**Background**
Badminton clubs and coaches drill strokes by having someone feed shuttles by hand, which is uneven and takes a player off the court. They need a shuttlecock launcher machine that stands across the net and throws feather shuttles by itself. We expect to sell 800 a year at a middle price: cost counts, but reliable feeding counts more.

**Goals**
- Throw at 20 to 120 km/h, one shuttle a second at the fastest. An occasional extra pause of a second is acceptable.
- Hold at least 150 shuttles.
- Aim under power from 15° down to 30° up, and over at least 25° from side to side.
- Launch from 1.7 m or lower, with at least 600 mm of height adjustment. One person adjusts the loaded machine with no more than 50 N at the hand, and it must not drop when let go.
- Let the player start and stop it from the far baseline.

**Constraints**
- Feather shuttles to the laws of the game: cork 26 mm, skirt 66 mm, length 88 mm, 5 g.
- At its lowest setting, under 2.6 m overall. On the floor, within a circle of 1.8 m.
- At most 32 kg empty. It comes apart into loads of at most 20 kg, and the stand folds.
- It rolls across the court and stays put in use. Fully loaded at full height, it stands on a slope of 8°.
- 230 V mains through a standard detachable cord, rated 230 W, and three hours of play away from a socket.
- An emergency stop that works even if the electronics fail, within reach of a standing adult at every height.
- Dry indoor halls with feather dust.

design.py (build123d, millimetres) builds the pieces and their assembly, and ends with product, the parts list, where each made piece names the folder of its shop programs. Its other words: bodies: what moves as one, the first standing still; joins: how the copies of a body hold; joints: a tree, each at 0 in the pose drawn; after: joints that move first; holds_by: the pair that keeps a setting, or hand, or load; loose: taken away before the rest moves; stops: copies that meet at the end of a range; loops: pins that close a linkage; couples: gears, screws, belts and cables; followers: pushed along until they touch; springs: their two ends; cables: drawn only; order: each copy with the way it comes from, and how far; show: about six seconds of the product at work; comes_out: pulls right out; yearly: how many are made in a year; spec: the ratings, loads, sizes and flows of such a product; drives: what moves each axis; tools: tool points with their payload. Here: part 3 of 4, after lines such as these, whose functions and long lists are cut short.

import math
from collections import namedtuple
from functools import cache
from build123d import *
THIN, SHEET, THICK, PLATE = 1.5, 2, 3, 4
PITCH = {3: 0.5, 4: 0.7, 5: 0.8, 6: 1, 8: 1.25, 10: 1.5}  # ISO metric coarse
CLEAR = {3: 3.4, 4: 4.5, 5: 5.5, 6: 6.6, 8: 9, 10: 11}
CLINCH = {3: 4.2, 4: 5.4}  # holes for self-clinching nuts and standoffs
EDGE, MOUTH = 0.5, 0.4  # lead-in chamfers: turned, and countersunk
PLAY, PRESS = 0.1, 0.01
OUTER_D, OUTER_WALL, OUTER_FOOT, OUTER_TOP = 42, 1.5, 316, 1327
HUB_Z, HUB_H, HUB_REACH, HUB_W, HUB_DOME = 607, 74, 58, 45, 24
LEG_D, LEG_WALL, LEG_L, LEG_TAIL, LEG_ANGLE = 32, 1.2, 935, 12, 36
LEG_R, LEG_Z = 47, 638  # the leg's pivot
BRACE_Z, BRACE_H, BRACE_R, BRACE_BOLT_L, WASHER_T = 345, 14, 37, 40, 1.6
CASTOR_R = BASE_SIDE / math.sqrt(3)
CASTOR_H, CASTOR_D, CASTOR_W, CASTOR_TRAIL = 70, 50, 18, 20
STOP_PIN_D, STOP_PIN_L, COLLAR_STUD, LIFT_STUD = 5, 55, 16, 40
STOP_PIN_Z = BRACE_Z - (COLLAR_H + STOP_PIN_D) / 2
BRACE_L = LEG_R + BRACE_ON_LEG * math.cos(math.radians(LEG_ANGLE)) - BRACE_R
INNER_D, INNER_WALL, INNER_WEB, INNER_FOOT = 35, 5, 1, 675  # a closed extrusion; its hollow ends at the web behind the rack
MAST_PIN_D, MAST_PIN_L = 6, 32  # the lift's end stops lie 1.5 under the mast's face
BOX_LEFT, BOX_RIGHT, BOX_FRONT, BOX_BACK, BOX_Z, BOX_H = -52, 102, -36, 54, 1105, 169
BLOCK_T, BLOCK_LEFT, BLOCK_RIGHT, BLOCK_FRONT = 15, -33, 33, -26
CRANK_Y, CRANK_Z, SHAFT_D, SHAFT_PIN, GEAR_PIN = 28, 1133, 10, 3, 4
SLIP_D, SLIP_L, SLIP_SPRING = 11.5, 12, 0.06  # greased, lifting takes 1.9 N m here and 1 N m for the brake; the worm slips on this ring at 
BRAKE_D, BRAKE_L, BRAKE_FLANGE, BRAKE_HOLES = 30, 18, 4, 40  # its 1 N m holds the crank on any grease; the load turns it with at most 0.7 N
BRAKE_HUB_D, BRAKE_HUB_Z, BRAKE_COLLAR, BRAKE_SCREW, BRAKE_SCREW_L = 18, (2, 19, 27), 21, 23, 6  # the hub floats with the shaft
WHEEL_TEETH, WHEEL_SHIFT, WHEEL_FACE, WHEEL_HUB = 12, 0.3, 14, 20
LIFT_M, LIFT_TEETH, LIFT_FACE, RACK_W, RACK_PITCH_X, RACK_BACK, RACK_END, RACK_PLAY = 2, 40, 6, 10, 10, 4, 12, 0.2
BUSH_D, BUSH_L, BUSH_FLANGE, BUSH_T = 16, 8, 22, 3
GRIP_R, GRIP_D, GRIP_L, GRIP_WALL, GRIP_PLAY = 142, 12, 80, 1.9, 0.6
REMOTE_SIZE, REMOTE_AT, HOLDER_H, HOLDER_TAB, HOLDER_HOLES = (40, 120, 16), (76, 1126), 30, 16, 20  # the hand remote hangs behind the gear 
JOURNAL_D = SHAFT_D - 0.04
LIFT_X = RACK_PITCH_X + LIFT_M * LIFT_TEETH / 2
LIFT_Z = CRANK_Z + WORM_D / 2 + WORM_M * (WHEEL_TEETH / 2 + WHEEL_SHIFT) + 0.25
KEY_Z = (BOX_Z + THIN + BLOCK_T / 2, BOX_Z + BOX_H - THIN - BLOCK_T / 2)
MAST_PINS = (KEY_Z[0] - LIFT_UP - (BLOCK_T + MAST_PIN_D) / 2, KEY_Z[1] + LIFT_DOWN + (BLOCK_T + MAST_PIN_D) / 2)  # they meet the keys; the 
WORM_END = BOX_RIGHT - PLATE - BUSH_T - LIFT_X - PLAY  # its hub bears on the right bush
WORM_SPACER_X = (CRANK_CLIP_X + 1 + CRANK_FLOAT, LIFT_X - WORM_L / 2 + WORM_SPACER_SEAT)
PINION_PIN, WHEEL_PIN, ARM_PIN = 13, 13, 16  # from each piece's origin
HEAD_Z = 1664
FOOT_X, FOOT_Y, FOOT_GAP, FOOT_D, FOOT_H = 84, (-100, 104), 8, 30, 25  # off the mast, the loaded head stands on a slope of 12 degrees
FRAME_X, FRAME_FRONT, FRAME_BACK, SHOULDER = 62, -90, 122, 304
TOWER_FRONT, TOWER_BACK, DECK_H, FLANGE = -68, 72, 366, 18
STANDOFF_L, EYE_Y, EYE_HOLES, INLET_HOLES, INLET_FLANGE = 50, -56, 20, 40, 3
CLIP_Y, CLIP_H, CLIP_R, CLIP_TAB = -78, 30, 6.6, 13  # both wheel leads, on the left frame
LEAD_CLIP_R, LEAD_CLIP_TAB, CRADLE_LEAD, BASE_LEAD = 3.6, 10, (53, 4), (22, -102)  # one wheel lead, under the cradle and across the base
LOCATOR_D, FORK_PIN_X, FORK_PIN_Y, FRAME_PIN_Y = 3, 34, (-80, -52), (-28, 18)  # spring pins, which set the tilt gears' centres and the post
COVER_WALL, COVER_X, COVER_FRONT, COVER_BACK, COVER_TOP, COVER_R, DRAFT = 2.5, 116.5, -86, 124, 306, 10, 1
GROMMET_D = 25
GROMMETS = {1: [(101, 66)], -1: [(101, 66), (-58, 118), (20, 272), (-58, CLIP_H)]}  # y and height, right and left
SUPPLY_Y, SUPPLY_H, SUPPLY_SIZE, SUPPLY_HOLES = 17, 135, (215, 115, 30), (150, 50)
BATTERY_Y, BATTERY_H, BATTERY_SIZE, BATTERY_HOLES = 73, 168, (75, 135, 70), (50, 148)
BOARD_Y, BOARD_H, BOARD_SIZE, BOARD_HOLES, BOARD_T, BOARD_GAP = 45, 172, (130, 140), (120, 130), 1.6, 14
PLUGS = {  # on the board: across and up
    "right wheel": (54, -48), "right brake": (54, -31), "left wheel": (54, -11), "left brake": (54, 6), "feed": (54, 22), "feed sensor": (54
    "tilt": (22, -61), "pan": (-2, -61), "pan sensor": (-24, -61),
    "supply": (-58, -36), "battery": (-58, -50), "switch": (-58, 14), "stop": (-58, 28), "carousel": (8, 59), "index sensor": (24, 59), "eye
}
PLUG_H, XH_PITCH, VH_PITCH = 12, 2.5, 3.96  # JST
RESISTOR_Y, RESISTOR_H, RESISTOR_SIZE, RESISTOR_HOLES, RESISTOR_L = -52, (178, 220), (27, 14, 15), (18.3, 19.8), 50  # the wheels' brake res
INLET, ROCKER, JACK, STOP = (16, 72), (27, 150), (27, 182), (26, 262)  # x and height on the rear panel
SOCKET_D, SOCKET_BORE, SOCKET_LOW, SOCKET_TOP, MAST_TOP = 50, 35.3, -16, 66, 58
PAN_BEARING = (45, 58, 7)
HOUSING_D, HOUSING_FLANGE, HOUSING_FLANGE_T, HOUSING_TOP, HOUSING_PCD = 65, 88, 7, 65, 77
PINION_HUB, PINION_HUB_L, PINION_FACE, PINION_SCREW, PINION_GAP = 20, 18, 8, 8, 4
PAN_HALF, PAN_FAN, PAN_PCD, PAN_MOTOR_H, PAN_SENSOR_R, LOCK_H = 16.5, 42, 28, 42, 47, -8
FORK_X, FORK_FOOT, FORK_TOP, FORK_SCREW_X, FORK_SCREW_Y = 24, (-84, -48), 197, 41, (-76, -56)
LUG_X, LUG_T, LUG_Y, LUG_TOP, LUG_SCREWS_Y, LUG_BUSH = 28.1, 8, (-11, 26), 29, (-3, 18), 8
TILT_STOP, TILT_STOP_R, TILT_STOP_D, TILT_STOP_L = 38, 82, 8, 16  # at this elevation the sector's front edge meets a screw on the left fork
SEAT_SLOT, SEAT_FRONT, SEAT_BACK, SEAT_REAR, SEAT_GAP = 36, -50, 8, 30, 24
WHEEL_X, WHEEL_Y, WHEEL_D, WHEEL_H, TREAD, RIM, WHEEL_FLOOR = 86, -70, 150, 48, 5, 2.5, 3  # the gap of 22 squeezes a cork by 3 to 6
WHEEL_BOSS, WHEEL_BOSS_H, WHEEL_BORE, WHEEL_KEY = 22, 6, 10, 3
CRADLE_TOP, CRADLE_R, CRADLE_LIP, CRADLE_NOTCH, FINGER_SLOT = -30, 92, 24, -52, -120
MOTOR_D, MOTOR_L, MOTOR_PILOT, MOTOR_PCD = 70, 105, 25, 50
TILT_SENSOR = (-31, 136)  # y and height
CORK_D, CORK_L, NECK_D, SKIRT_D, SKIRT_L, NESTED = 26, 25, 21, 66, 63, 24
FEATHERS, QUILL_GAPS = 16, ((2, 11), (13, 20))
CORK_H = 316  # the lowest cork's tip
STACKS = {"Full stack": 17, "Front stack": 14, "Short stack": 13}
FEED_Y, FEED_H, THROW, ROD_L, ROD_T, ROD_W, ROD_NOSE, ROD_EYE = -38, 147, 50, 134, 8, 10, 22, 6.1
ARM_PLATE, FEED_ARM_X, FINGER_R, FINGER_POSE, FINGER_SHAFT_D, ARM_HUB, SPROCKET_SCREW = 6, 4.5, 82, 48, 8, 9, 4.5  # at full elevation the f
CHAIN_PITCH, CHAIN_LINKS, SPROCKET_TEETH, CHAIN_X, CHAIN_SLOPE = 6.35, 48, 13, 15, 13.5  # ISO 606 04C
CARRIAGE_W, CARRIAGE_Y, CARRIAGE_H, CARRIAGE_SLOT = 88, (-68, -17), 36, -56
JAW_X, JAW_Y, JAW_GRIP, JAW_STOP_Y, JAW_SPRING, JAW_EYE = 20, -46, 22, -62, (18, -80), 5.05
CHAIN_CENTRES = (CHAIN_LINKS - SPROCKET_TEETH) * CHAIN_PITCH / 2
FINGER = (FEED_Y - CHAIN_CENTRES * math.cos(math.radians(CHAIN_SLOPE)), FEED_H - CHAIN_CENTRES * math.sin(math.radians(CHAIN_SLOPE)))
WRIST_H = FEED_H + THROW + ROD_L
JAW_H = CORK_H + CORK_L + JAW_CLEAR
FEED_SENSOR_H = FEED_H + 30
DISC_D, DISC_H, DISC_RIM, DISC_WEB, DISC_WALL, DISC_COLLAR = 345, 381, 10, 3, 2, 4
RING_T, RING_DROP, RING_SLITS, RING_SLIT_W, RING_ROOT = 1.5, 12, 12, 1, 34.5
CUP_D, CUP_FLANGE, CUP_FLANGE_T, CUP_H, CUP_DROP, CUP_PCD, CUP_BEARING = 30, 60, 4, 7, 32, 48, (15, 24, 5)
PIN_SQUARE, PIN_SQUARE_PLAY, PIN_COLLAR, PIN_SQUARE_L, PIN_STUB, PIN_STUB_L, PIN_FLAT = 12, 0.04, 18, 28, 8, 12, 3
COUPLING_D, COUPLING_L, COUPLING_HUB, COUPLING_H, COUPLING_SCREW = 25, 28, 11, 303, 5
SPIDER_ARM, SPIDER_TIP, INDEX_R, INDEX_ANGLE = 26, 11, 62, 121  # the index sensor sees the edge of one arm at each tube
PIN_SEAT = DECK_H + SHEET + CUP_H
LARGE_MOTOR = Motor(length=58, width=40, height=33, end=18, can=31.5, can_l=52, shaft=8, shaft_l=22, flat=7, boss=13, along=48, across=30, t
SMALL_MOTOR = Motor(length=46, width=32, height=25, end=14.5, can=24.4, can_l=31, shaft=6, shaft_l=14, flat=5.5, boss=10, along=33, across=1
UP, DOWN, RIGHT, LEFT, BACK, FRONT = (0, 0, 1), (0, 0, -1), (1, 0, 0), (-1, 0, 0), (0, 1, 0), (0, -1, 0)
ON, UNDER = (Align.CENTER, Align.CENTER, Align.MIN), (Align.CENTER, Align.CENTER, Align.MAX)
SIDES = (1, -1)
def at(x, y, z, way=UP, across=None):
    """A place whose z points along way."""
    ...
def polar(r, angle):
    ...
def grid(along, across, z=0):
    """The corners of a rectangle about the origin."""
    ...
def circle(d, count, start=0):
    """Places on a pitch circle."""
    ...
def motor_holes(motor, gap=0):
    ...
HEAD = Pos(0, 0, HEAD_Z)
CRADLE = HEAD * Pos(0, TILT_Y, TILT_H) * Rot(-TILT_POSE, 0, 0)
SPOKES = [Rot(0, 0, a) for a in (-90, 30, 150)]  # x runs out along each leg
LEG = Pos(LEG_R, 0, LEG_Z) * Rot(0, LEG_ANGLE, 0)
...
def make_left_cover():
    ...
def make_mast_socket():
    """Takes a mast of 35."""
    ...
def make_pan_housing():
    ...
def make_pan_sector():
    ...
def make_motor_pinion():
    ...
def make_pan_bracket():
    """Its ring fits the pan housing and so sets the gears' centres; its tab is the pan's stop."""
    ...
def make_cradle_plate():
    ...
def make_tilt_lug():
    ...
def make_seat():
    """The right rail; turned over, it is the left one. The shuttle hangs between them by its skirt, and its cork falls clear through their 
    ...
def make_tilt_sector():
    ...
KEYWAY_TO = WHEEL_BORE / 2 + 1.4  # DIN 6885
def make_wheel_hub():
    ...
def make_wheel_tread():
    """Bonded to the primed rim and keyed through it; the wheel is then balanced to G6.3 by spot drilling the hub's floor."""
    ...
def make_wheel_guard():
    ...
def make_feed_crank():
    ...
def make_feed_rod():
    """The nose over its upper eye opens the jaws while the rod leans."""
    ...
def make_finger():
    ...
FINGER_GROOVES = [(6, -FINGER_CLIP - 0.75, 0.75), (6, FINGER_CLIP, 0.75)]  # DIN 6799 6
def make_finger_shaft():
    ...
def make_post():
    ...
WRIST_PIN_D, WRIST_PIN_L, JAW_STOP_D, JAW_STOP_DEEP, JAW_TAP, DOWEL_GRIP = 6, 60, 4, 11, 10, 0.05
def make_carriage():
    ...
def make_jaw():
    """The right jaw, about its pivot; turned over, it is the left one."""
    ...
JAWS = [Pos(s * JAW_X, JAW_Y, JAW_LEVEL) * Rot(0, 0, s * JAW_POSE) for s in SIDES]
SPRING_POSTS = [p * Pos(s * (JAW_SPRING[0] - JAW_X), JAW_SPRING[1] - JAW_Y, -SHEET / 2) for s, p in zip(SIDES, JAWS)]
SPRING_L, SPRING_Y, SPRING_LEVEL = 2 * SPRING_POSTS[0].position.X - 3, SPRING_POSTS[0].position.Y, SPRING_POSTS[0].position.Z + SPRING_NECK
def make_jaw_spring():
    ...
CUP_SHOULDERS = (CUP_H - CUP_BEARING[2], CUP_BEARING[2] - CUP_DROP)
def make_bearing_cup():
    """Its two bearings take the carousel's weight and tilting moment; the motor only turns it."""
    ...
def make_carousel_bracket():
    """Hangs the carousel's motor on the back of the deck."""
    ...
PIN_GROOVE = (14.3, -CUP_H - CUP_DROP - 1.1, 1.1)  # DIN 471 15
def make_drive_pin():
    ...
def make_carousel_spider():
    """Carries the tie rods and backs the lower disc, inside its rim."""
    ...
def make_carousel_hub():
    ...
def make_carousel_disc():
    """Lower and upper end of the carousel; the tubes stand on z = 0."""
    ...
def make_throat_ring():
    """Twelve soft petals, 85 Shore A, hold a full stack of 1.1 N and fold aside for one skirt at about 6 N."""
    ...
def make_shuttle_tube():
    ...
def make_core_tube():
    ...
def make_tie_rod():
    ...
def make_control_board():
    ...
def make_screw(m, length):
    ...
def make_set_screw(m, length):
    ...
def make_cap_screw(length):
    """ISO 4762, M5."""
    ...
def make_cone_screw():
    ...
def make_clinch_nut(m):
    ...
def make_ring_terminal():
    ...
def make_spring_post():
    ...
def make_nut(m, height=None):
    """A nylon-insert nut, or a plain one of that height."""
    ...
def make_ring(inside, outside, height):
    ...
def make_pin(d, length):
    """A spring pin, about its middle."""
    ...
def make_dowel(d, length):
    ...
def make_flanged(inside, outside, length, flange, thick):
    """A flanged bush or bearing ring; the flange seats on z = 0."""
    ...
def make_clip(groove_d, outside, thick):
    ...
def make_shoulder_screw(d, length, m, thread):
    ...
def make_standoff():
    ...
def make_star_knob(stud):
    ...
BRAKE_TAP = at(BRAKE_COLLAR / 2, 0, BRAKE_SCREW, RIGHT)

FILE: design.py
def make_crank_brake():
    """Its flange stands on z = 0."""
    with BuildPart() as brake:
        with BuildSketch():
            SlotCenterToCenter(BRAKE_HOLES, 10)
        extrude(amount=BRAKE_FLANGE)
        Cylinder(BRAKE_D / 2, BRAKE_L, align=ON)
        drill([Pos(0, 0, BRAKE_L)], BRAKE_HUB_D + 2 * PLAY, BRAKE_L)
        drill(BRAKE_SCREWS, CLEAR[4], BRAKE_FLANGE)
    return brake.part


def make_crank_brake_hub():
    low, shoulder, high = BRAKE_HUB_Z
    with BuildPart() as hub:
        turned(profile([*step(BRAKE_HUB_D, low, shoulder), *step(BRAKE_COLLAR, shoulder, high)], bore(SHAFT_D, high, low)))
        drill([BRAKE_TAP], 4, BRAKE_COLLAR / 2)
    return hub.part


def make_tube_plug(d, thickness):
    with BuildPart() as plug:
        rib = d / 2 - thickness + 0.045
        ribs = [c for z in (-13, -9, -5) for c in ((rib - 1, z), (rib, z + 0.6), (rib, z + 2), (rib - 1, z + 2))]
        turned([(0, 4), (0, 1), (rib - 2.6, 1), (rib - 2.6, -13), *ribs, (rib - 1, 0), (d / 2, 0), (d / 2, 4, 2)])
    return plug.part


def make_castor_head():
    with BuildPart() as head:
        turned(profile([*step(17, -8.4, -6.4), *step(12, -6.4, -4), *step(36, -4, 0, 0, 2), *step(10, 0, 15, 0, 1)]))
    return head.part


def make_castor_fork():
    axle = CASTOR_D / 2 - CASTOR_H
    with BuildPart() as swivel:
        with Locations((0, 0, -4.2)):
            Cylinder(18, 2, align=UNDER)
        for s in SIDES:
            with BuildSketch(Plane.XZ.offset(s * 12)):
                add(outline((-12, -4.2), (-12, -16, 6), (CASTOR_TRAIL - 4, axle - 10, 7), (CASTOR_TRAIL + 11, axle - 2, 7), (CASTOR_TRAIL + 3, -22, 12), (12, -4.2)))
            extrude(amount=1, both=True)
        with Locations(at(CASTOR_TRAIL, 0, axle, BACK)):
            Cylinder(5, 31)
            Cylinder(5, 22, mode=Mode.SUBTRACT)
            Cylinder(3, 22)
        with BuildSketch(Plane.XZ.offset(-13)):  # the side brake's rocker
            with Locations((CASTOR_TRAIL, axle)):
                SlotOverall(38, 10, rotation=-45)
        extrude(amount=-2)
        drill([Pos()], 12.2, 8)
    return swivel.part


def make_castor_wheel():
    r, half = CASTOR_D / 2, CASTOR_W / 2
    side = [(3.1, 10.8), (7, 10.8), (7, 4.5), (18.5, 4.5), (18.5, half), (r, half, 3.6)]
    with BuildPart() as wheel:
        turned([*side, *[(c[0], -c[1], *c[2:]) for c in side[::-1]]])
    return wheel.part


def make_foot():
    with BuildPart() as foot:
        turned([(0, -FOOT_H), (FOOT_D / 2 - 4, -FOOT_H, 2), (FOOT_D / 2, 0), *step(6, 0, 18, 0, 0.6), (0, 18)])
    return foot.part


def make_grommet():
    r = GROMMET_D / 2
    with BuildPart() as grommet:
        turned([(9.5, 2, 1), (9.5, -SHEET - 2, 1), (r + 1.5, -SHEET - 2, 1), (r + 1.5, -SHEET), (r, -SHEET), (r, 0), (r + 3, 0), (r + 3, 2, 1)])
    return grommet.part


@cache
def make_gear_motor(motor):
    """Gearbox, can and Hall encoder; the mounting face lies on z = 0."""
    with BuildPart() as case:
        with BuildSketch():
            with Locations((motor.end - motor.length / 2, 0)):
                RectangleRounded(motor.length, motor.width, 3)
        extrude(amount=-motor.height)
        Cylinder(motor.boss / 2, 1, align=ON)
        with Locations(at(motor.end - motor.length, 0, -motor.height / 2, LEFT)):
            Cylinder(motor.can / 2, motor.can_l, align=ON)
            Cylinder(motor.can * 0.42, motor.can_l + 6, align=ON)
        drill([Pos(0, 0, 1)], motor.shaft + PLAY, motor.height - 2)
        drill(motor_holes(motor), motor.thread, motor.thread + 2)
    return case.part


@cache
def make_gear_motor_shaft(motor):
    with BuildPart() as shaft:
        turned(profile(step(motor.shaft, 3.2 - motor.height, motor.shaft_l, 0, 0.4)))
        with Locations((motor.flat - motor.shaft / 2, 0, 3)):
            Box(motor.shaft, motor.shaft, motor.shaft_l, align=(Align.MIN, Align.CENTER, Align.MIN), mode=Mode.SUBTRACT)
    return shaft.part


def make_wheel_motor():
    r = MOTOR_D / 2
    with BuildPart() as motor:
        turned([(0, -MOTOR_L), (r, -MOTOR_L, 2), (r, 12 - MOTOR_L), (r - 0.5, 12 - MOTOR_L), (r - 0.5, -10), (r, -10), (r, 0, 1), (MOTOR_PILOT / 2, 0), (MOTOR_PILOT / 2, 3), (0, 3)])
        turned(profile(step(MOTOR_PILOT, -MOTOR_L - 3, -MOTOR_L, 1)))  # the rear bearing's boss
        with Locations(*[p * Pos(0, 0, -MOTOR_L) for p in circle(MOTOR_PCD, 2)]):  # the heads of the end caps' tie bolts
            Cylinder(3.5, 2, align=UNDER)
        drill([Pos(0, 0, 3)], 14.2, 60)
        drill(MOTOR_TAPS, 5, 9)
    return motor.part


WHEEL_SEAT = -WHEEL_H / 2 - WHEEL_BOSS_H - CRADLE_TOP + PLATE  # the shaft's shoulder, over the motor's face
WHEEL_THREAD = (WHEEL_SEAT + WHEEL_BOSS_H + WHEEL_FLOOR - 0.5, WHEEL_SEAT + WHEEL_BOSS_H + WHEEL_FLOOR + 13)


def make_wheel_motor_shaft():
    """With its key, DIN 6885 3 x 3."""
    with BuildPart() as shaft:
        turned(profile([*step(14, -56.8, WHEEL_SEAT), *step(WHEEL_BORE, WHEEL_SEAT, WHEEL_THREAD[0], 0, 0.4), *step(8, *WHEEL_THREAD, 0, 0.8)]))
        with Locations((KEYWAY_TO - 1.7, 0, WHEEL_SEAT + 0.5)):
            Box(3, WHEEL_KEY, 7.5, align=ON)
    return shaft.part


SPROCKET_R = CHAIN_PITCH / 2 / math.sin(math.pi / SPROCKET_TEETH)
SPROCKET_TAP = at(-ARM_HUB, 0, SPROCKET_SCREW, LEFT)


def make_sprocket():
    with BuildPart() as sprocket:
        with BuildSketch():
            Circle(SPROCKET_R + 1.3)
            with PolarLocations(SPROCKET_R + 1, SPROCKET_TEETH):
                SlotCenterToCenter(2, 3.9, mode=Mode.SUBTRACT)
        extrude(amount=1.4, both=True)
        Cylinder(ARM_HUB, 7.6, align=ON)
        drill([Pos(0, 0, 8)], 8, 10)
        drill([SPROCKET_TAP], 4, ARM_HUB)
    return sprocket.part


def make_chain():
    """Its side plates and rollers, from one sprocket's axis along x."""
    run = (CHAIN_LINKS - SPROCKET_TEETH) / 2
    pins = [(k * CHAIN_PITCH, s * SPROCKET_R) for s in SIDES for k in range(3, int(run) - 1)]
    with BuildPart() as chain:
        for s in SIDES:
            with BuildSketch(Plane.XY.offset(s * 1.55)):
                with Locations((CHAIN_CENTRES / 2, 0)):
                    SlotCenterToCenter(CHAIN_CENTRES, 2 * SPROCKET_R + 6)
                    SlotCenterToCenter(CHAIN_CENTRES, 2 * SPROCKET_R - 6, mode=Mode.SUBTRACT)
            extrude(amount=s * 1.7)
        with Locations(*pins):
            Cylinder(1.65, 7.9)
    return chain.part


def make_sensor():
    """Its sensing face lies on z = 0."""
    with BuildPart() as sensor:
        turned(profile([*step(6, -38, -35), *step(8, -35, 0, 0, 0.5)]))
    return sensor.part


@cache
def make_cable_clip(r, tab):
    """A P-clip on z = 0, with its eye on the origin and the cables along x."""
    with BuildPart() as clip:
        with BuildSketch(Plane.YZ):
            add(outline((-5, 0), (tab, 0), (tab, THIN), (-5, THIN)))
            with Locations((tab, r)):
                Circle(r)
                Circle(r - 1, mode=Mode.SUBTRACT)
        extrude(amount=4.5, both=True)
        drill([Pos(0, 0, THIN)], CLEAR[4], THIN)
    return clip.part


def make_coupling():
    with BuildPart() as coupling:
        turned(profile([*step(COUPLING_D, 0, COUPLING_HUB), *step(COUPLING_D - 1, COUPLING_HUB, COUPLING_L - COUPLING_HUB), *step(COUPLING_D, COUPLING_L - COUPLING_HUB, COUPLING_L)]))
        seat([at(0, 0, 0, DOWN)], SMALL_MOTOR.shaft, COUPLING_HUB)
        seat([at(0, 0, COUPLING_L)], PIN_STUB, COUPLING_HUB)
        drill(COUPLING_TAPS, 5, COUPLING_D / 2)
    return coupling.part


def make_circlip():
    """DIN 471 15 x 1."""
    with BuildPart() as clip:
        with BuildSketch():
            Circle(9)
            with Locations((0, -8.5)):
                RectangleRounded(10, 4, 1)
            Circle(PIN_GROOVE[0] / 2, mode=Mode.SUBTRACT)
            Rectangle(3.3, 12, align=(Align.CENTER, Align.MAX), mode=Mode.SUBTRACT)
        extrude(amount=1)
    return clip.part


def make_resistor():
    length, width, height = RESISTOR_SIZE
    with BuildPart() as resistor:
        Box(length, width, height, align=ON)
        chamfer(resistor.edges().filter_by(Axis.X).group_by(Axis.Z)[-1], 2)
        Box(length, 2 * width, SHEET, align=ON)
        with Locations(at(0, 0, height / 2, RIGHT)):
            Cylinder(1.2, RESISTOR_L)
        drill(RESISTOR_FEET, CLEAR[3], SHEET)
    return resistor.part


def make_remote():
    """It stands on y = 0, with its screen and keys toward z."""
    width, length, thick = REMOTE_SIZE
    with BuildPart() as remote:
        wall(Plane.XY, thick, (-width / 2, 0, 4), (width / 2, 0, 4), (width / 2, length, 6), (-width / 2, length, 6))
        with Locations((0, length - 22, thick)):
            Box(width - 10, 26, 1, mode=Mode.SUBTRACT)
        with Locations((0, length / 2 - 3, thick)):
            with GridLocations(11, 12, 3, 4):
                Cylinder(3.5, 1, align=ON)
    return remote.part


def make_remote_holder():
    width, _, thick = REMOTE_SIZE
    x = width / 2 + EDGE + SHEET
    with BuildPart() as holder:
        wall(Plane.XY, thick + 2 * EDGE + 2 * SHEET, (-x, -SHEET, 2), (x, -SHEET, 2), (x, HOLDER_H), (-x, HOLDER_H))
        wall(Plane.XY, SHEET, (5 - x, -HOLDER_TAB, 4), (x - 5, -HOLDER_TAB, 4), (x - 5, 0), (5 - x, 0))
        with Locations((0, 0, SHEET)):
            Box(width + 2 * EDGE, HOLDER_H, thick + 2 * EDGE, align=(Align.CENTER, Align.MIN, Align.MIN), mode=Mode.SUBTRACT)
        drill(HOLDER_SCREWS, CLEAR[4], SHEET)
    return holder.part


def make_eye():
    with BuildPart() as eye:
        Box(30, 20, 10, align=UNDER)
        with Locations(at(-5, -10, -5, FRONT), at(5, -10, -5, FRONT)):
            Cylinder(3, 1, align=ON)
        drill(circle(EYE_HOLES, 2), 3, 6)
    return eye.part


def make_power_supply():
    with BuildPart() as supply:
        Box(*SUPPLY_SIZE, align=ON)
        with Locations((SUPPLY_SIZE[0] / 2, 0, 14)):  # the terminals' step
            Box(34, 111, 16, align=ON, mode=Mode.SUBTRACT)
        with Locations((99, 0, 14)):
            Box(12, 88, 10, align=ON)
        drill(SUPPLY_TAPS, 4, 4.5)
    return supply.part

def make_battery():
    with BuildPart() as battery:
        Box(*BATTERY_SIZE, align=ON)
        fillet(battery.edges().filter_by(Axis.Y), 5)
        Box(BATTERY_SIZE[0] - 10, BATTERY_SIZE[1] + 26, THICK, align=ON)
        drill(grid(*BATTERY_HOLES, THICK), CLEAR[4], THICK)
    return battery.part


def make_inlet():
    with BuildPart() as inlet:
        wall(Plane.XY, 3, (-15.5, -25.75, 2), (15.5, -25.75, 2), (15.5, -9), (25, -4, 3), (25, 4, 3), (15.5, 9), (15.5, 25.75, 2), (-15.5, 25.75, 2), (-15.5, 9), (-25, 4, 3), (-25, -4, 3), (-15.5, -9))
        with BuildSketch():
            RectangleRounded(27.2, 47.2, 2)
        extrude(amount=-24)
        extrude(Pos(0, -13.5, 3) * outline((-12, -8), (12, -8), (12, 3), (7, 8), (-7, 8), (-12, 3)), amount=-16, mode=Mode.SUBTRACT)
        with Locations((-7, -15.5, -13), (7, -15.5, -13), (0, -11.5, -13)):
            Box(2, 4, 14, align=ON)
        with Locations((0, 14, 3)):
            Box(20, 13, 3, align=ON)
        drill([Pos(s * INLET_HOLES / 2, 0, INLET_FLANGE) for s in SIDES], CLEAR[3], INLET_FLANGE)
    return inlet.part


def make_rocker_switch():
    with BuildPart() as switch:
        Box(21, 15, 2, align=ON)
        Box(19, 12.7, 11, align=UNDER)
        Box(7.8, 4.8, 17, align=UNDER)
        wall(Plane.XZ.offset(-5), 10, (-8.3, 2), (8.3, 2), (8.3, 5), (-8.3, 3))
    return switch.part


def make_jack():
    with BuildPart() as jack:
        turned(profile([*step(6.5, -13, -8), *step(8, -8, 0), *step(10, 0, 2)]))
        drill([Pos(0, 0, 2)], 5.7, 10)
    return jack.part


def make_stop_button():
    with BuildPart() as button:
        turned([(0, -20), (11, -20), (11, 0), (14.75, 0), (14.75, 11), (10, 11), (10, 20), (20, 20), (20, 33, 3), (10, 39, 15), (0, 39)])
    return button.part


def make_stop_contacts():
    """The block that is clipped on behind the panel and draws the button tight."""
    with BuildPart() as contacts:
        Box(29, 38, 45, align=UNDER)
        drill([Pos()], 22, 20)
    return contacts.part


@cache
def make_shuttles(count):
    """Nested shuttles, the lowest cork's tip at the origin."""
    flare, tip = (SKIRT_D - NECK_D) / 2 / SKIRT_L, CORK_L + SKIRT_L
    rims = [c for k in range(count) for c in ((SKIRT_D / 2 - flare * NESTED, tip + (k - 1) * NESTED), (SKIRT_D / 2, tip + k * NESTED))][1:]
    top = rims[-1][1]
    with BuildPart(mode=Mode.PRIVATE) as gap:  # between two quills, below and above the binding thread
        for low, high in QUILL_GAPS:
            corners = [(NECK_D / 2 + flare * z + s, CORK_L + z) for z, s in ((low, -1), (low, 1), (high, 1), (high, -1))]
            revolve(Rot(0, 0, 90 / FEATHERS) * (Plane.XZ * outline(*corners)), Axis.Z, 180 / FEATHERS)
    with BuildPart() as shuttles:
        turned([(0, 0), (CORK_D / 2, 0, CORK_D / 2 - 0.1), (CORK_D / 2, CORK_L), (NECK_D / 2, CORK_L), *rims, (SKIRT_D / 2 - 0.8, top), (NECK_D / 2 - 0.8, top - SKIRT_L), (0, top - SKIRT_L)])
        with PolarLocations(0, FEATHERS):
            add(gap.part, mode=Mode.SUBTRACT)
    return shuttles.part


WAITING = LUG_TOP + SHEET - CORK_L - (SEAT_SLOT - NECK_D) / (SKIRT_D - NECK_D) * SKIRT_L  # the cork's tip, as the shuttle hangs in the seat


DRIVE_PIN_PLACE = Pos(0, 0, PIN_SEAT)
SPROCKETS = [FEED_CRANK * Pos(0, 0, CHAIN_X - FEED_ARM_X), FINGER_AXIS * Pos(0, 0, CHAIN_X)]
PINIONS = [PAN_MOTOR * PAN_PINION, TILT_MOTOR * TILT_PINION_TURN]
BRACE_SIDE = LEG_D / 2 + WASHER_T + 2 * PLAY
LOCK_SCREW_L = 30  # its tip bears on the mast's web
HUB_SIDE = HUB_W / 2 - 0.4  # the drafted cheek, under the bolt's head
LOCK_Y, COLLAR_KNOB_Y = INNER_D / 2 + LIFT_STUD, OUTER_D / 2 + COLLAR_STUD

if __name__ == "__main__":
    leg, bracket, brace, leg_plug = make_leg(), make_castor_bracket(), make_brace(), make_tube_plug(LEG_D, LEG_WALL)
    castor_head, castor_fork, castor_wheel = make_castor_head(), make_castor_fork(), make_castor_wheel()
    block, bush, foot, grommet, sensor = make_mast_block(), make_flanged(SHAFT_D, BUSH_D, BUSH_L, BUSH_FLANGE, BUSH_T), make_foot(), make_grommet(), make_sensor()
    pinion, lug, hub, tread, guard = make_motor_pinion(), make_tilt_lug(), make_wheel_hub(), make_wheel_tread(), make_wheel_guard()
    wheel_motor, wheel_shaft, post, jaw, sprocket = make_wheel_motor(), make_wheel_motor_shaft(), make_post(), make_jaw(), make_sprocket()
    disc, ring, clear_tube, tie_rod = make_carousel_disc(), make_throat_ring(), make_shuttle_tube(), make_tie_rod()
    gear_motor, gear_shaft = make_gear_motor(LARGE_MOTOR), make_gear_motor_shaft(LARGE_MOTOR)
    key, rail, resistor, lead_clip = make_mast_key(), make_seat(), make_resistor(), make_cable_clip(LEAD_CLIP_R, LEAD_CLIP_TAB)
    castors = [s * Pos(CASTOR_R, 0, CASTOR_H) for s in SPOKES]
    brace_eyes = [s * Pos(r, 0, BRACE_Z) for s in SPOKES for r in (BRACE_R, BRACE_R + BRACE_L)]
    motor_faces = [CRADLE * w * Pos(0, 0, CRADLE_TOP - PLATE) for w in WHEELS]
    wheels = [CRADLE * w * Pos(0, 0, -WHEEL_H / 2) for w in WHEELS]
    pan_bearings = [HEAD * Pos(0, 0, h) for h in (SHEET, HOUSING_TOP - PAN_BEARING[2])]
    finger_bearings = [HEAD * at(s * (FORK_X + THICK), *FINGER, (s, 0, 0)) for s in SIDES]
    carousel_bearings = [HEAD * Pos(0, 0, DECK_H + SHEET + h) for h in (CUP_SHOULDERS[0], -CUP_DROP)]
    stacks = [HEAD * p * Pos(0, 0, CORK_H) for p in TUBE_PLACES]
    assembly = Compound(children=[
        make_outer_mast(),  # Outer mast-1
        at(0, 0, OUTER_FOOT, DOWN) * make_tube_plug(OUTER_D, OUTER_WALL),  # Mast cap-1
        at(0, 0, STOP_PIN_Z, BACK) * make_pin(STOP_PIN_D, STOP_PIN_L),  # Stop pin-1
        Pos(0, 0, HUB_Z) * make_leg_hub(),  # Leg hub-1
        *[p * make_cone_screw() for p in HUB_SCREWS],  # Hub screw
        Pos(0, 0, BRACE_Z) * make_brace_collar(),  # Brace collar-1
        at(0, COLLAR_KNOB_Y, BRACE_Z, BACK) * make_star_knob(COLLAR_STUD),  # Collar knob-1
        *[s * LEG * leg for s in SPOKES],  # Leg
        *[s * LEG * at(LEG_L, 0, 0, RIGHT) * leg_plug for s in SPOKES],  # Leg plug
        *[s * at(LEG_R, HUB_SIDE - HUB_W, LEG_Z, BACK) * make_shoulder_screw(8, HUB_W, 6, 11) for s in SPOKES],  # Leg bolt
        *[s * at(LEG_R, HUB_SIDE - HUB_W, LEG_Z, FRONT) * make_nut(6) for s in SPOKES],  # Leg nut
        *[s * at(BRACE_R + BRACE_L / 2, k * BRACE_SIDE, BRACE_Z, (0, k, 0)) * brace for s in SPOKES for k in SIDES],  # Brace
        *[p * at(0, k * (LEG_D / 2 + PLAY), 0, (0, k, 0)) * make_ring(6.4, 12, WASHER_T) for p in brace_eyes for k in SIDES],  # Brace washer
        *[p * at(0, -BRACE_BOLT_L / 2, 0, BACK) * make_shoulder_screw(6, BRACE_BOLT_L, 5, 9.5) for p in brace_eyes],  # Brace bolt
        *[p * at(0, -BRACE_BOLT_L / 2, 0, FRONT) * make_nut(5) for p in brace_eyes],  # Brace nut
        *[p * bracket for p in castors],  # Castor bracket
        *[p * castor_head for p in castors],  # Castor head
        *[p * castor_fork for p in castors],  # Castor fork
        *[p * at(CASTOR_TRAIL, 0, CASTOR_D / 2 - CASTOR_H, BACK) * castor_wheel for p in castors],  # Castor wheel
        *[p * Pos(0, 0, SHEET) * make_nut(10, 8) for p in castors],  # Castor nut
        make_inner_mast(),  # Inner mast-1
        Pos(0, 0, LIFT_Z) * make_rack(),  # Rack-1
        *[at(0, 0, z, RIGHT) * make_pin(MAST_PIN_D, MAST_PIN_L) for z in MAST_PINS],  # Mast pin
        Pos(0, 0, INNER_FOOT) * make_mast_plug(),  # Mast plug-1
        *[Pos(0, 0, INNER_FOOT) * p * make_screw(4, 20) for p in PLUG_SCREWS],  # Plug screw
        Pos(0, 0, OUTER_TOP) * make_mast_sleeve(),  # Mast sleeve-1
        *[Pos(0, 0, z) * block for z in KEY_Z],  # Mast block
        *[Pos(0, 0, z) * key for z in KEY_Z],  # Mast key
        *[Pos(0, 0, z) * KEY_SCREW * make_screw(5, 16) for z in KEY_Z],  # Key screw
        *[p * make_cone_screw() for p in BLOCK_SCREWS],  # Block screw
        make_gear_case(),  # Gear case-1
        make_gear_plate(),  # Gear plate-1
        make_gear_cover(),  # Gear cover-1
        *[p * make_screw(5, 12) for p in CASE_SCREWS + PLATE_SCREWS],  # Case screw
        CASE_TIES[0] * Pos(0, 0, -PLATE - CASE_TIE_L[0]) * make_ring(5.3, 8, CASE_TIE_L[0]),  # Long tie spacer-1
        CASE_TIES[1] * Pos(0, 0, -PLATE - CASE_TIE_L[1]) * make_ring(5.3, 8, CASE_TIE_L[1]),  # Short tie spacer-1
        CASE_TIES[0] * make_cap_screw(80),  # Long tie screw-1
        CASE_TIES[1] * make_screw(5, 30),  # Short tie screw-1
        *[p * make_screw(4, 8) for p in LID_SCREWS],  # Lid screw
        *[p * bush for p in (at(BOX_RIGHT - PLATE, CRANK_Y, CRANK_Z, LEFT), at(BOX_LEFT + PLATE, CRANK_Y, CRANK_Z, RIGHT), at(LIFT_X, BOX_BACK - PLATE, LIFT_Z, FRONT), at(LIFT_X, BLOCK_FRONT, LIFT_Z, BACK))],  # Lift bush
        LIFT_PINION * make_pinion_shaft(),  # Pinion shaft-1
        LIFT_PINION * make_lift_pinion(),  # Lift pinion-1
        WORM_WHEEL * make_worm_wheel(),  # Worm wheel-1
        WORM * make_worm(),  # Worm-1
        WORM * make_crank_shaft(),  # Crank shaft-1
        WORM * Pos(0, 0, WORM_END - SLIP_L - 1) * make_ring(JOURNAL_D - SLIP_SPRING, SLIP_D + SLIP_SPRING, SLIP_L),  # Tolerance ring-1
        WORM * Pos(0, 0, WORM_SPACER_X[0] - LIFT_X) * make_worm_spacer(),  # Worm spacer-1
        *[p * make_pin(GEAR_PIN, WHEEL_HUB) for p in (LIFT_PINION * at(0, 0, PINION_PIN, RIGHT), WORM_WHEEL * at(0, 0, WHEEL_PIN, RIGHT))],  # Gear pin
        WORM * Pos(0, 0, CRANK_GROOVE[1]) * make_clip(8, 16, 1),  # Crank clip-1
        CRANK_BRAKE * make_crank_brake(),  # Crank brake-1
        CRANK_BRAKE * make_crank_brake_hub(),  # Crank brake hub-1
        *[CRANK_BRAKE * p * make_screw(4, 8) for p in BRAKE_SCREWS],  # Crank brake screw
        CRANK_BRAKE * BRAKE_TAP * make_set_screw(4, BRAKE_SCREW_L),  # Brake hub screw-1
        ARM * make_crank_arm(),  # Crank arm-1
        ARM * at(ARM_PIN, 0, 0, BACK) * make_pin(SHAFT_PIN, 16),  # Crank arm pin-1
        ARM * GRIP * make_shoulder_screw(8, GRIP_L, 6, 11),  # Grip screw-1
        ARM * GRIP * Pos(0, 0, GRIP_PLAY / 2) * make_crank_grip(),  # Crank grip-1
        at(0, LOCK_Y, KEY_Z[1], BACK) * make_star_knob(LIFT_STUD),  # Lift knob-1
        HOLDER * make_remote_holder(),  # Remote holder-1
        *[HOLDER * p * make_screw(4, 8) for p in HOLDER_SCREWS],  # Holder screw
        HOLDER * Pos(0, 0, SHEET + EDGE) * make_remote(),  # Remote-1
        HEAD * Pos(0, 0, SOCKET_LOW) * make_mast_socket(),  # Mast socket-1
        HEAD * at(INNER_WEB - LOCK_SCREW_L, 0, LOCK_H, LEFT) * make_set_screw(8, LOCK_SCREW_L),  # Lock screw-1
        *[p * make_ring(PAN_BEARING[0], SOCKET_D + 0.4, PAN_BEARING[2]) for p in pan_bearings],  # Pan bearing inner
        *[p * make_ring(SOCKET_D + 0.6, *PAN_BEARING[1:]) for p in pan_bearings],  # Pan bearing outer
        HEAD * Pos(0, 0, HOUSING_TOP) * make_ring(PAN_BEARING[0] + PLAY, SOCKET_D, SOCKET_TOP - HOUSING_TOP),  # Pan shim-1
        HEAD * Pos(0, 0, SOCKET_TOP) * Rot(0, 0, 90) * make_pan_sector(),  # Pan sector-1
        *[HEAD * p * make_screw(5, 10) for p in PAN_SECTOR_SCREWS],  # Pan sector screw
        HEAD * Pos(0, 0, SHEET) * make_pan_housing(),  # Pan housing-1
        HEAD * make_base(),  # Base-1
        *[HEAD * p * make_clinch_nut(4) for places in CLINCHED[4].values() for p in places],  # Clinch nut M4
        *[HEAD * p * make_clinch_nut(3) for places in CLINCHED[3].values() for p in places],  # Clinch nut M3
        *[HEAD * p * make_screw(4, 8) for p in HOUSING_SCREWS],  # Housing screw
        *[HEAD * p * foot for p in FEET],  # Foot
        *[HEAD * p * Pos(0, 0, h) * make_nut(6, 3) for h in (FOOT_GAP - 3, FOOT_GAP + SHEET) for p in FEET],  # Foot nut
        HEAD * make_pan_bracket(),  # Pan bracket-1
        *[HEAD * p * make_screw(4, 8) for p in PAN_BRACKET_SCREWS + FORK_SCREWS + FRAME_SCREWS],  # Base screw
        HEAD * PAN_MOTOR * gear_motor,  # Pan motor-1
        HEAD * PINIONS[0] * Pos(0, 0, -PINION_GAP) * gear_shaft,  # Pan motor shaft-1
        HEAD * TILT_MOTOR * gear_motor,  # Tilt motor-1
        HEAD * PINIONS[1] * Pos(0, 0, -PINION_GAP) * gear_shaft,  # Tilt motor shaft-1
        HEAD * FEED_MOTOR * gear_motor,  # Feed motor-1
        HEAD * FEED_MOTOR * Rot(0, 0, 180) * gear_shaft,  # Feed motor shaft-1
        *[HEAD * m * p * make_screw(4, 8) for m in (PAN_MOTOR, FEED_MOTOR) for p in motor_holes(LARGE_MOTOR, THICK)],  # Gear motor screw
        *[HEAD * TILT_MOTOR * p * make_screw(4, 6) for p in motor_holes(LARGE_MOTOR, SHEET)],  # Tilt motor screw
        *[HEAD * p * pinion for p in PINIONS],  # Motor pinion
        *[HEAD * p * at(9, 0, PINION_SCREW, RIGHT) * make_set_screw(4, 6) for p in PINIONS],  # Pinion screw
        *[HEAD * p * sensor for p in (PAN_SENSOR, FEED_SENSOR, TILT_SENSOR_TIP)],  # Home sensor
        *[HEAD * p * make_nut(8, 4) for p in (at(*tuple(PAN_SENSOR.position)[:2], PAN_MOTOR_H + THICK), at(FORK_X + THICK, FEED_Y, FEED_SENSOR_H, RIGHT), at(-FRAME_X, *TILT_SENSOR, RIGHT), at(-FRAME_X - SHEET, *TILT_SENSOR, LEFT))],  # Sensor nut
        HEAD * make_right_fork(),  # Right fork-1
        HEAD * make_left_fork(),  # Left fork-1
        *[HEAD * p * Pos(0, 0, -3) * make_pin(LOCATOR_D, 6) for p in FORK_PINS + FRAME_PINS],  # Base pin
        HEAD * TILT_STOP_SCREW * make_shoulder_screw(TILT_STOP_D, TILT_STOP_L, 6, 11),  # Tilt stop-1
        HEAD * TILT_STOP_SCREW * at(0, 0, -THICK, DOWN) * make_nut(6),  # Tilt stop nut-1
        *[HEAD * p * Rot(180, 0, 0) * Pos(0, 0, THICK) * post for p in POST_FEET],  # Post
        *[HEAD * p * make_screw(4, 12) for p in POST_FEET + POST_TOPS],  # Post screw
        HEAD * FEED_CRANK * make_feed_crank(),  # Feed crank-1
        HEAD * FEED_CRANK * at(THROW, 0, 0, DOWN) * make_shoulder_screw(6, 10, 5, 6),  # Crank pin-1
        HEAD * Pos(0, FEED_Y, FEED_H + THROW) * make_feed_rod(),  # Feed rod-1
        HEAD * Pos(0, 0, JAW_H) * make_carriage(),  # Carriage-1
        HEAD * at(-CARRIAGE_W / 2, FEED_Y, WRIST_H, RIGHT) * make_dowel(WRIST_PIN_D, WRIST_PIN_L),  # Wrist pin-1
        HEAD * Pos(0, JAW_STOP_Y, JAW_H - JAW_STOP_DEEP) * make_dowel(JAW_STOP_D, 14),  # Jaw stop-1
        *[HEAD * p * Rot(0, 90 - s * 90, 0) * jaw for s, p in zip(SIDES, JAWS)],  # Jaw
        *[HEAD * Pos(s * JAW_X, JAW_Y, JAW_H) * make_shoulder_screw(5, 2.3, 4, 8) for s in SIDES],  # Jaw screw
        *[HEAD * p * make_spring_post() for p in SPRING_POSTS],  # Spring post
        HEAD * at(-SPRING_L / 2, SPRING_Y, SPRING_LEVEL, RIGHT) * make_jaw_spring(),  # Jaw spring-1
        *[HEAD * p * sprocket for p in SPROCKETS],  # Sprocket
        *[HEAD * p * SPROCKET_TAP * make_set_screw(4, 6) for p in SPROCKETS],  # Sprocket screw
        HEAD * at(CHAIN_X, *FINGER, RIGHT, (0, *polar(1, CHAIN_SLOPE))) * make_chain(),  # Chain-1
        HEAD * FINGER_AXIS * make_finger(),  # Finger-1
        HEAD * FINGER_AXIS * make_finger_shaft(),  # Finger shaft-1
        *[HEAD * p * at(-ARM_HUB, 0, 0, LEFT) * make_set_screw(3, 6) for p in (FEED_CRANK * Pos(0, 0, ARM_PLATE / 2), FINGER_AXIS)],  # Arm screw
        *[p * Pos(0, 0, -4) * make_ring(8, 10.6, 5) for p in finger_bearings],  # Finger bearing inner
        *[p * make_flanged(10.8, 16, 5, 18, 1) for p in finger_bearings],  # Finger bearing outer
        *[HEAD * FINGER_AXIS * Pos(0, 0, z + 0.025) * make_clip(6, 12, 0.7) for _, z, _ in FINGER_GROOVES],  # Finger clip
        CRADLE * make_cradle_plate(),  # Cradle plate-1
        *[CRADLE * Pos(s * (LUG_X + LUG_T / 2), 0, 0) * lug for s in SIDES],  # Tilt lug
        *[CRADLE * at(s * LUG_X, 0, 0, (-s, 0, 0)) * make_flanged(6.03, LUG_BUSH + 3 * PRESS, LUG_T, 12, 1) for s in SIDES],  # Tilt bush
        *[CRADLE * at(s * (FORK_X + THICK), 0, 0, (s, 0, 0)) * make_shoulder_screw(6, 10, 5, 9.5) for s in SIDES],  # Tilt pivot
        *[CRADLE * at(s * FORK_X, 0, 0, (-s, 0, 0)) * make_nut(5) for s in SIDES],  # Tilt pivot nut
        *[CRADLE * p * make_screw(4, 12) for p in LUG_SCREWS],  # Lug screw
        *[CRADLE * Pos(0, 0, LUG_TOP + SHEET / 2) * Rot(0, 90 - s * 90, 0) * rail for s in SIDES],  # Seat
        *[CRADLE * p * make_screw(4, 10) for p in SEAT_SCREWS],  # Seat screw
        CRADLE * TILT_SECTOR * make_tilt_sector(),  # Tilt sector-1
        *[CRADLE * p * make_screw(5, 12) for p in TILT_SECTOR_SCREWS],  # Tilt sector screw
        *[CRADLE * p * Pos(0, 0, -5) * make_pin(LOCATOR_D, 10) for p in SECTOR_PINS],  # Sector pin
        *[p * wheel_motor for p in motor_faces],  # Wheel motor
        *[p * wheel_shaft for p in motor_faces],  # Wheel motor shaft
        *[CRADLE * p * make_screw(5, 10) for p in MOTOR_SCREWS],  # Wheel motor screw
        *[p * hub for p in wheels],  # Wheel hub
        *[p * tread for p in wheels],  # Wheel tread
        *[p * Pos(0, 0, WHEEL_FLOOR) * make_ring(8.4, 16, 1.6) for p in wheels],  # Wheel washer
        *[p * Pos(0, 0, WHEEL_FLOOR + 1.6) * make_nut(8) for p in wheels],  # Wheel nut
        *[CRADLE * w * Pos(0, 0, CRADLE_TOP) * guard for w in WHEELS],  # Wheel guard
        *[CRADLE * w * Pos(0, 0, CRADLE_TOP) * p * make_screw(4, 8) for w in WHEELS for p in GUARD_HOLES],  # Guard screw
        HEAD * make_right_frame(),  # Right frame-1
        HEAD * make_left_frame(),  # Left frame-1
        *[HEAD * at(s * (FRAME_X + SHEET), y, h, (s, 0, 0)) * grommet for s in SIDES for y, h in GROMMETS[s]],  # Grommet
        HEAD * CLIP_SCREW * Pos(0, 0, -THIN) * make_cable_clip(CLIP_R, CLIP_TAB),  # Cable clip-1
        HEAD * CLIP_SCREW * make_screw(4, 6),  # Clip screw-1
        *[link * p * Pos(0, 0, -THIN) * lead_clip for link, places in ((HEAD, BASE_CLIP_SCREWS), (CRADLE, CRADLE_CLIP_SCREWS)) for p in places],  # Lead clip
        *[link * p * make_screw(4, 6) for link, places in ((HEAD, BASE_CLIP_SCREWS), (CRADLE, CRADLE_CLIP_SCREWS)) for p in places],  # Lead clip screw
        HEAD * SUPPLY * make_power_supply(),  # Power supply-1
        *[HEAD * p * make_screw(4, 6) for p in SUPPLY_SCREWS],  # Supply screw
        HEAD * BATTERY * make_battery(),  # Battery-1
        *[HEAD * p * make_screw(4, 8) for p in BATTERY_SCREWS],  # Battery screw
        HEAD * BOARD * make_control_board(),  # Control board-1
        *[HEAD * p * make_ring(3, CLINCH[3], SHEET + BOARD_GAP) for p in BOARD_POSTS],  # Board standoff
        *[HEAD * p * make_screw(3, 6) for p in BOARD_SCREWS],  # Board screw
        *[HEAD * p * resistor for p in RESISTORS],  # Brake resistor
        *[HEAD * p * make_screw(3, 6) for p in RESISTOR_SCREWS],  # Resistor screw
        HEAD * make_deck(),  # Deck-1
        *[HEAD * p * make_screw(4, 8) for p in DECK_SCREWS],  # Deck screw
        HEAD * Pos(0, EYE_Y, DECK_H) * make_eye(),  # Shuttle sensor-1
        *[HEAD * p * make_screw(3, 6) for p in EYE_SCREWS],  # Sensor screw
        HEAD * TURN_MOTOR * make_gear_motor(SMALL_MOTOR),  # Carousel motor-1
        HEAD * TURN_MOTOR * make_gear_motor_shaft(SMALL_MOTOR),  # Carousel motor shaft-1
        HEAD * make_carousel_bracket(),  # Carousel bracket-1
        *[HEAD * p * make_screw(4, 8) for p in TURN_BRACKET_SCREWS],  # Carousel bracket screw

        *[HEAD * TURN_MOTOR * p * make_screw(3, 6) for p in motor_holes(SMALL_MOTOR, SHEET)],  # Carousel motor screw
        HEAD * Pos(0, 0, DECK_H + SHEET) * make_bearing_cup(),  # Bearing cup-1
        *[HEAD * p * make_screw(4, 10) for p in CUP_SCREWS],  # Cup screw
        *[p * make_ring(CUP_BEARING[0], 18, CUP_BEARING[2]) for p in carousel_bearings],  # Carousel bearing inner
        *[p * make_ring(18.2, *CUP_BEARING[1:]) for p in carousel_bearings],  # Carousel bearing outer
        HEAD * DRIVE_PIN_PLACE * make_drive_pin(),  # Drive pin-1
        HEAD * DRIVE_PIN_PLACE * Pos(0, 0, PIN_GROOVE[1]) * make_circlip(),  # Drive pin circlip-1
        HEAD * Pos(0, 0, COUPLING_H) * make_coupling(),  # Carousel coupling-1
        *[HEAD * Pos(0, COUPLING_D / 2 - flat - 10, COUPLING_H) * p * make_set_screw(5, 10) for p, flat in zip(COUPLING_TAPS, (SMALL_MOTOR.flat - SMALL_MOTOR.shaft / 2, PIN_FLAT))],  # Coupling screw
        HEAD * INDEX_SENSOR * sensor,  # Index sensor-1
        *[HEAD * at(*polar(INDEX_R, INDEX_ANGLE), h, way) * make_nut(8, 4) for h, way in ((DECK_H + SHEET, UP), (DECK_H, DOWN))],  # Index nut
        HEAD * make_rear_panel(),  # Rear panel-1
        *[HEAD * p * make_screw(4, 8) for p in PANEL_SCREWS],  # Panel screw
        HEAD * at(INLET[0], PANEL, INLET[1], BACK, LEFT) * make_inlet(),  # Mains inlet-1
        *[HEAD * p * make_screw(3, 8) for p in INLET_SCREWS],  # Inlet screw
        *[HEAD * p * make_dowel(4, 10) for p in EARTH_STUDS],  # Earth stud
        *[HEAD * p * Pos(0, 0, SHEET) * make_ring(4.3, 8, 0.8) for p in EARTH_STUDS],  # Earth washer
        *[HEAD * p * Pos(0, 0, SHEET + 0.8) * make_ring_terminal() for p in EARTH_STUDS],  # Earth terminal
        *[HEAD * p * Pos(0, 0, SHEET + 1.6) * make_nut(4) for p in EARTH_STUDS],  # Earth nut
        HEAD * at(ROCKER[0], PANEL, ROCKER[1], BACK) * make_rocker_switch(),  # Battery switch-1
        HEAD * at(JACK[0], PANEL, JACK[1], BACK) * make_jack(),  # Charging socket-1
        HEAD * at(JACK[0], FRAME_BACK, JACK[1], FRONT) * make_nut(8, 4),  # Socket nut-1
        HEAD * at(STOP[0], PANEL, STOP[1], BACK) * make_stop_button(),  # Stop button-1
        HEAD * at(STOP[0], FRAME_BACK, STOP[1], BACK) * make_stop_contacts(),  # Stop contacts-1
        *[HEAD * p * Pos(0, 0, -COVER_WALL - STANDOFF_L) * make_standoff() for s in SIDES for p in COVER_SCREWS[s][2:]],  # Cover standoff
        HEAD * make_right_cover(),  # Right cover-1
        HEAD * make_left_cover(),  # Left cover-1
        *[HEAD * p * make_screw(4, 8) for s in SIDES for p in COVER_SCREWS[s]],  # Cover screw
        HEAD * Pos(0, 0, PIN_SEAT + 2) * make_carousel_hub(),  # Carousel hub-1
        HEAD * LOWER_DISC * Pos(0, 0, -DISC_WEB) * make_carousel_spider(),  # Carousel spider-1
        *[HEAD * p * disc for p in (LOWER_DISC, UPPER_DISC)],  # Carousel disc
        *[HEAD * LOWER_DISC * p * make_screw(4, 14) for p in DRIVE_HUB_HOLES],  # Carousel hub screw
        *[HEAD * LOWER_DISC * p * ring for p in TUBE_PLACES],  # Throat ring
        *[HEAD * LOWER_DISC * p * Pos(0, 0, RING_T) * clear_tube for p in TUBE_PLACES],  # Shuttle tube
        HEAD * LOWER_DISC * make_core_tube(),  # Core tube-1
        *[HEAD * LOWER_DISC * p * tie_rod for p in TIE_PLACES],  # Tie rod
        *[HEAD * LOWER_DISC * p * at(0, 0, -DISC_WEB - PLATE, DOWN) * make_screw(4, 16) for p in TIE_PLACES],  # Spider screw
        *[HEAD * UPPER_DISC * p * at(0, 0, -DISC_WEB, DOWN) * make_screw(4, 12) for p in TIE_PLACES],  # Tie screw
        stacks[0] * make_shuttles(STACKS["Front stack"]),  # Front stack-1
        stacks[1] * make_shuttles(STACKS["Short stack"]),  # Short stack-1
        *[p * make_shuttles(STACKS["Full stack"]) for p in stacks[2:]],  # Full stack
        CRADLE * Pos(0, 0, WAITING) * make_shuttles(1),  # Shuttle-1
    ])


def n(name, last=1, first=1):
    """The names of copies first to last."""
    return [f"{name}-{k}" for k in range(first, last + 1)]


def point(place):
    return list(place.position)


def way(place):
    return list(place.z_axis.direction)


def head(x, y, h):
    return [x, y, HEAD_Z + h]


def made(material, finish, **more):
    return {"material": material, "finish": finish, **more}


def bought(name, material, finish, grams, **more):
    return {"bought": name, "material": material, "finish": finish, "grams": grams, **more}


def thread(male, d, start, end, pitch=None):
    return {"male": male, "d": d, "pitch": pitch or PITCH[d], "from": list(start), "to": list(end)}


def tapped(places, m, depth):
    return [thread(False, m, p.position, (p * Pos(0, 0, -depth)).position) for p in places]


def shoulder_screw(d, length, m, deep, grams, kind="ISO 7379"):
    return bought(f"shoulder screw {d} x {length}, M{m} x {deep}, {kind}", "alloy steel 12.9", "blackened steel", grams, threads=[thread(True, m, (0, 0, 0), (0, 0, -deep))])


def spring_pin(d, length):
    return bought(f"slotted spring pin ISO 8752 {d} x {length}", "spring steel", "blackened steel", round(d * d * length / 260, 1))


def star_knob(stud):
    return bought(f"star knob 32, M6x{stud} stud with brass tip, DIN 6336", "PA6-GF30", "black plastic", 12 + stud / 4, threads=[thread(True, 6, (0, 0, 0), (0, 0, -stud))])


def gear_motor_pieces(name, motor, rpm, torque, grams):
    unit = f"worm gear motor 24 V {rpm} rpm, {torque} N m, {motor.length} x {motor.width}, shaft {motor.shaft} x {motor.shaft_l}, with Hall encoder"
    return {name: bought(unit, "zinc alloy", "dark grey", grams, threads=tapped(motor_holes(motor), motor.thread, motor.thread + 2)),
            f"{name} shaft": bought(unit, "steel", "steel", round(grams / 20))}


def put(copies, start=None, travel=30, **more):
    return {"put": [copies] if isinstance(copies, str) else list(copies), **({"from": list(start), "travel": travel} if start else {}), **more}


def clinched(m):
    """Each self-clinching nut of that thread: its copy, its sheet and its place."""
    nuts = [(sheet, p) for sheet, places in CLINCHED[m].items() for p in places]
    return [(f"Clinch nut M{m}-{k}", f"{sheet}-1", p) for k, (sheet, p) in enumerate(nuts, 1)]


def with_nuts(copy):
    """The steps that lay down a sheet and press its nuts in."""
    return [put(copy), *[put(nut, way(p), 6) for nut, sheet, p in clinched(4) + clinched(3) if sheet == copy]]


def earthed(k):
    inward = way(EARTH_STUDS[k - 1])
    return [put(f"Earth stud-{k}", [-c for c in inward], 15), *[put(f"Earth {name}-{k}", inward, 12) for name in ("washer", "terminal", "nut")]]


def group(name, *steps):
    return {"group": name, "steps": list(steps)}


def hinge(name, on, moves, place, axis=None, **more):
    return {"name": name, "type": "hinge", "on": on, "moves": moves, "at": point(place), "axis": list(axis or way(place)), **more}


def cable(d, *through, finish="black rubber"):
    """A lead on the head, or on the cradle where a point is a place on it."""
    stops = [("cradle", (CRADLE * p).position) if isinstance(p, Location) else ("head", Vector(head(*p))) for p in through]
    ways = [(stops[min(k + 1, len(stops) - 1)][1] - p).normalized() + (p - stops[max(k - 1, 0)][1]).normalized() if 0 < k < len(stops) - 1 else (stops[1][1] - p if k == 0 else p - stops[-2][1]) for k, (_, p) in enumerate(stops)]
    return {"d": d, "finish": finish, "through": [[body, list(p), list(w.normalized())] for (body, p), w in zip(stops, ways)]}


def wheels_at(turns):
    return {"right wheel": 360 * turns, "left wheel": 360 * turns}


def plug(name, pin=0):
    """The mouth of a plug on the board, or of the contact that lies pin above its middle."""
    return tuple((BOARD * Pos(*PLUGS[name], PLUG_H) * Pos(0, pin)).position)


BLACK, GREY, DARK, ANODISED = "#17181a paint", "#55575b paint", "#2a2b2e paint", "black anodised"
CASTOR = "swivel castor 50 x 18 with side brake, stem M10 x 15, 40 kg"
WHEEL_MOTOR = "permanent-magnet DC motor 24 V 80 W, 6000 rpm, 0.13 N m, 70 x 105, keyed shaft, ball bearings, Hall pickup"
STOP_BUTTON = "emergency stop button 22 mm, 40 mm head, twist release, 2 NC, 10 A"
FRICTION_BRAKE = "enclosed friction brake 30 x 27, bore 10, two-hole flange, set to 1 N m"
FORWARD, CRADLE_UP = way(CRADLE * at(0, 0, 0, FRONT)), way(CRADLE)
CRADLE_DOWN = way(CRADLE * at(0, 0, 0, DOWN))
LIFT_PER_DEGREE = math.radians(LIFT_M * LIFT_TEETH / 2)
CRANK_PER_MM = WHEEL_TEETH / LIFT_PER_DEGREE

MADE = {
    "Outer mast": made("mild steel S235", BLACK), "Inner mast": made("aluminium 6061-T6", ANODISED), "Mast key": made("steel C45", "blackened steel"),
    "Leg hub": made("aluminium A356", DARK), "Brace collar": made("aluminium 5052-H32", DARK),
    "Leg": made("mild steel S235", "#3b3c40 paint"), "Castor bracket": made("steel DC01", "#3b3c40 paint"), "Brace": made("mild steel S235", BLACK),
    "Rack": made("steel C45", "blackened steel"), "Mast plug": made("acetal (POM)", "black plastic"), "Mast sleeve": made("acetal (POM)", "black plastic"),
    "Mast block": made("aluminium 6061-T6", ANODISED), "Gear case": made("aluminium 5052-H32", BLACK),
    "Gear plate": made("aluminium 5052-H32", "aluminium"), "Gear cover": made("aluminium 5052-H32", BLACK),
    "Pinion shaft": made("alloy steel 42CrMo4", "blackened steel"), "Crank shaft": made("alloy steel 42CrMo4", "blackened steel"), "Worm spacer": made("mild steel S235", "blackened steel"),
    "Lift pinion": made("steel C45", "blackened steel"), "Worm wheel": made("phosphor bronze", "bronze"), "Worm": made("steel C45", "blackened steel"),
    "Crank arm": made("aluminium 6061-T6", BLACK), "Crank grip": made("acetal (POM)", "black plastic"),
    "Mast socket": made("aluminium 6061-T6", ANODISED), "Pan housing": made("aluminium 6061-T6", ANODISED),
    "Pan sector": made("steel C45", "blackened steel"), "Tilt sector": made("steel C45", "zinc steel"), "Motor pinion": made("steel C45", "blackened steel"),
    "Base": made("steel DC01", DARK), "Pan bracket": made("steel DC01", DARK), "Right fork": made("steel DC01", DARK), "Left fork": made("steel DC01", DARK),
    "Right frame": made("aluminium 5052-H32", GREY), "Left frame": made("aluminium 5052-H32", GREY), "Deck": made("steel DC01", DARK), "Rear panel": made("aluminium 5052-H32", DARK),
    "Right cover": made("ABS V0", "#46484c plastic"), "Left cover": made("ABS V0", "#46484c plastic"),
    "Post": made("stainless steel 303", "stainless steel"), "Feed crank": made("mild steel S235", "zinc steel"), "Feed rod": made("acetal (POM)", "black plastic"),
    "Carriage": made("acetal (POM)", "black plastic"), "Jaw": made("stainless steel 304", "stainless steel"), "Jaw spring": made("stainless steel 304", "stainless steel"),
    "Finger": made("aluminium 6061-T6", ANODISED), "Finger shaft": made("stainless steel 303", "stainless steel"),
    "Cradle plate": made("aluminium 5052-H32", "#9a9c9f paint"), "Tilt lug": made("aluminium 6061-T6", ANODISED), "Seat": made("steel DC01", DARK),
    "Wheel hub": made("aluminium 6061-T6", ANODISED), "Wheel tread": made("TPU", "#a9abad plastic"), "Wheel guard": made("ABS", "#38393d plastic"),
    "Control board": made("FR4", "green"), "Bearing cup": made("aluminium 6061-T6", ANODISED), "Drive pin": made("free-cutting steel 11SMnPb30", "zinc steel"),
    "Carousel hub": made("aluminium 6061-T6", ANODISED), "Carousel disc": made("ABS", "black plastic"), "Throat ring": made("TPU", "black plastic"),
    "Carousel spider": made("aluminium 5052-H32", DARK), "Carousel bracket": made("aluminium 5052-H32", DARK),
    "Shuttle tube": made("PC", "clear"), "Core tube": made("PVC", "#33363c plastic"), "Tie rod": made("aluminium 6061-T6", "aluminium"),
}
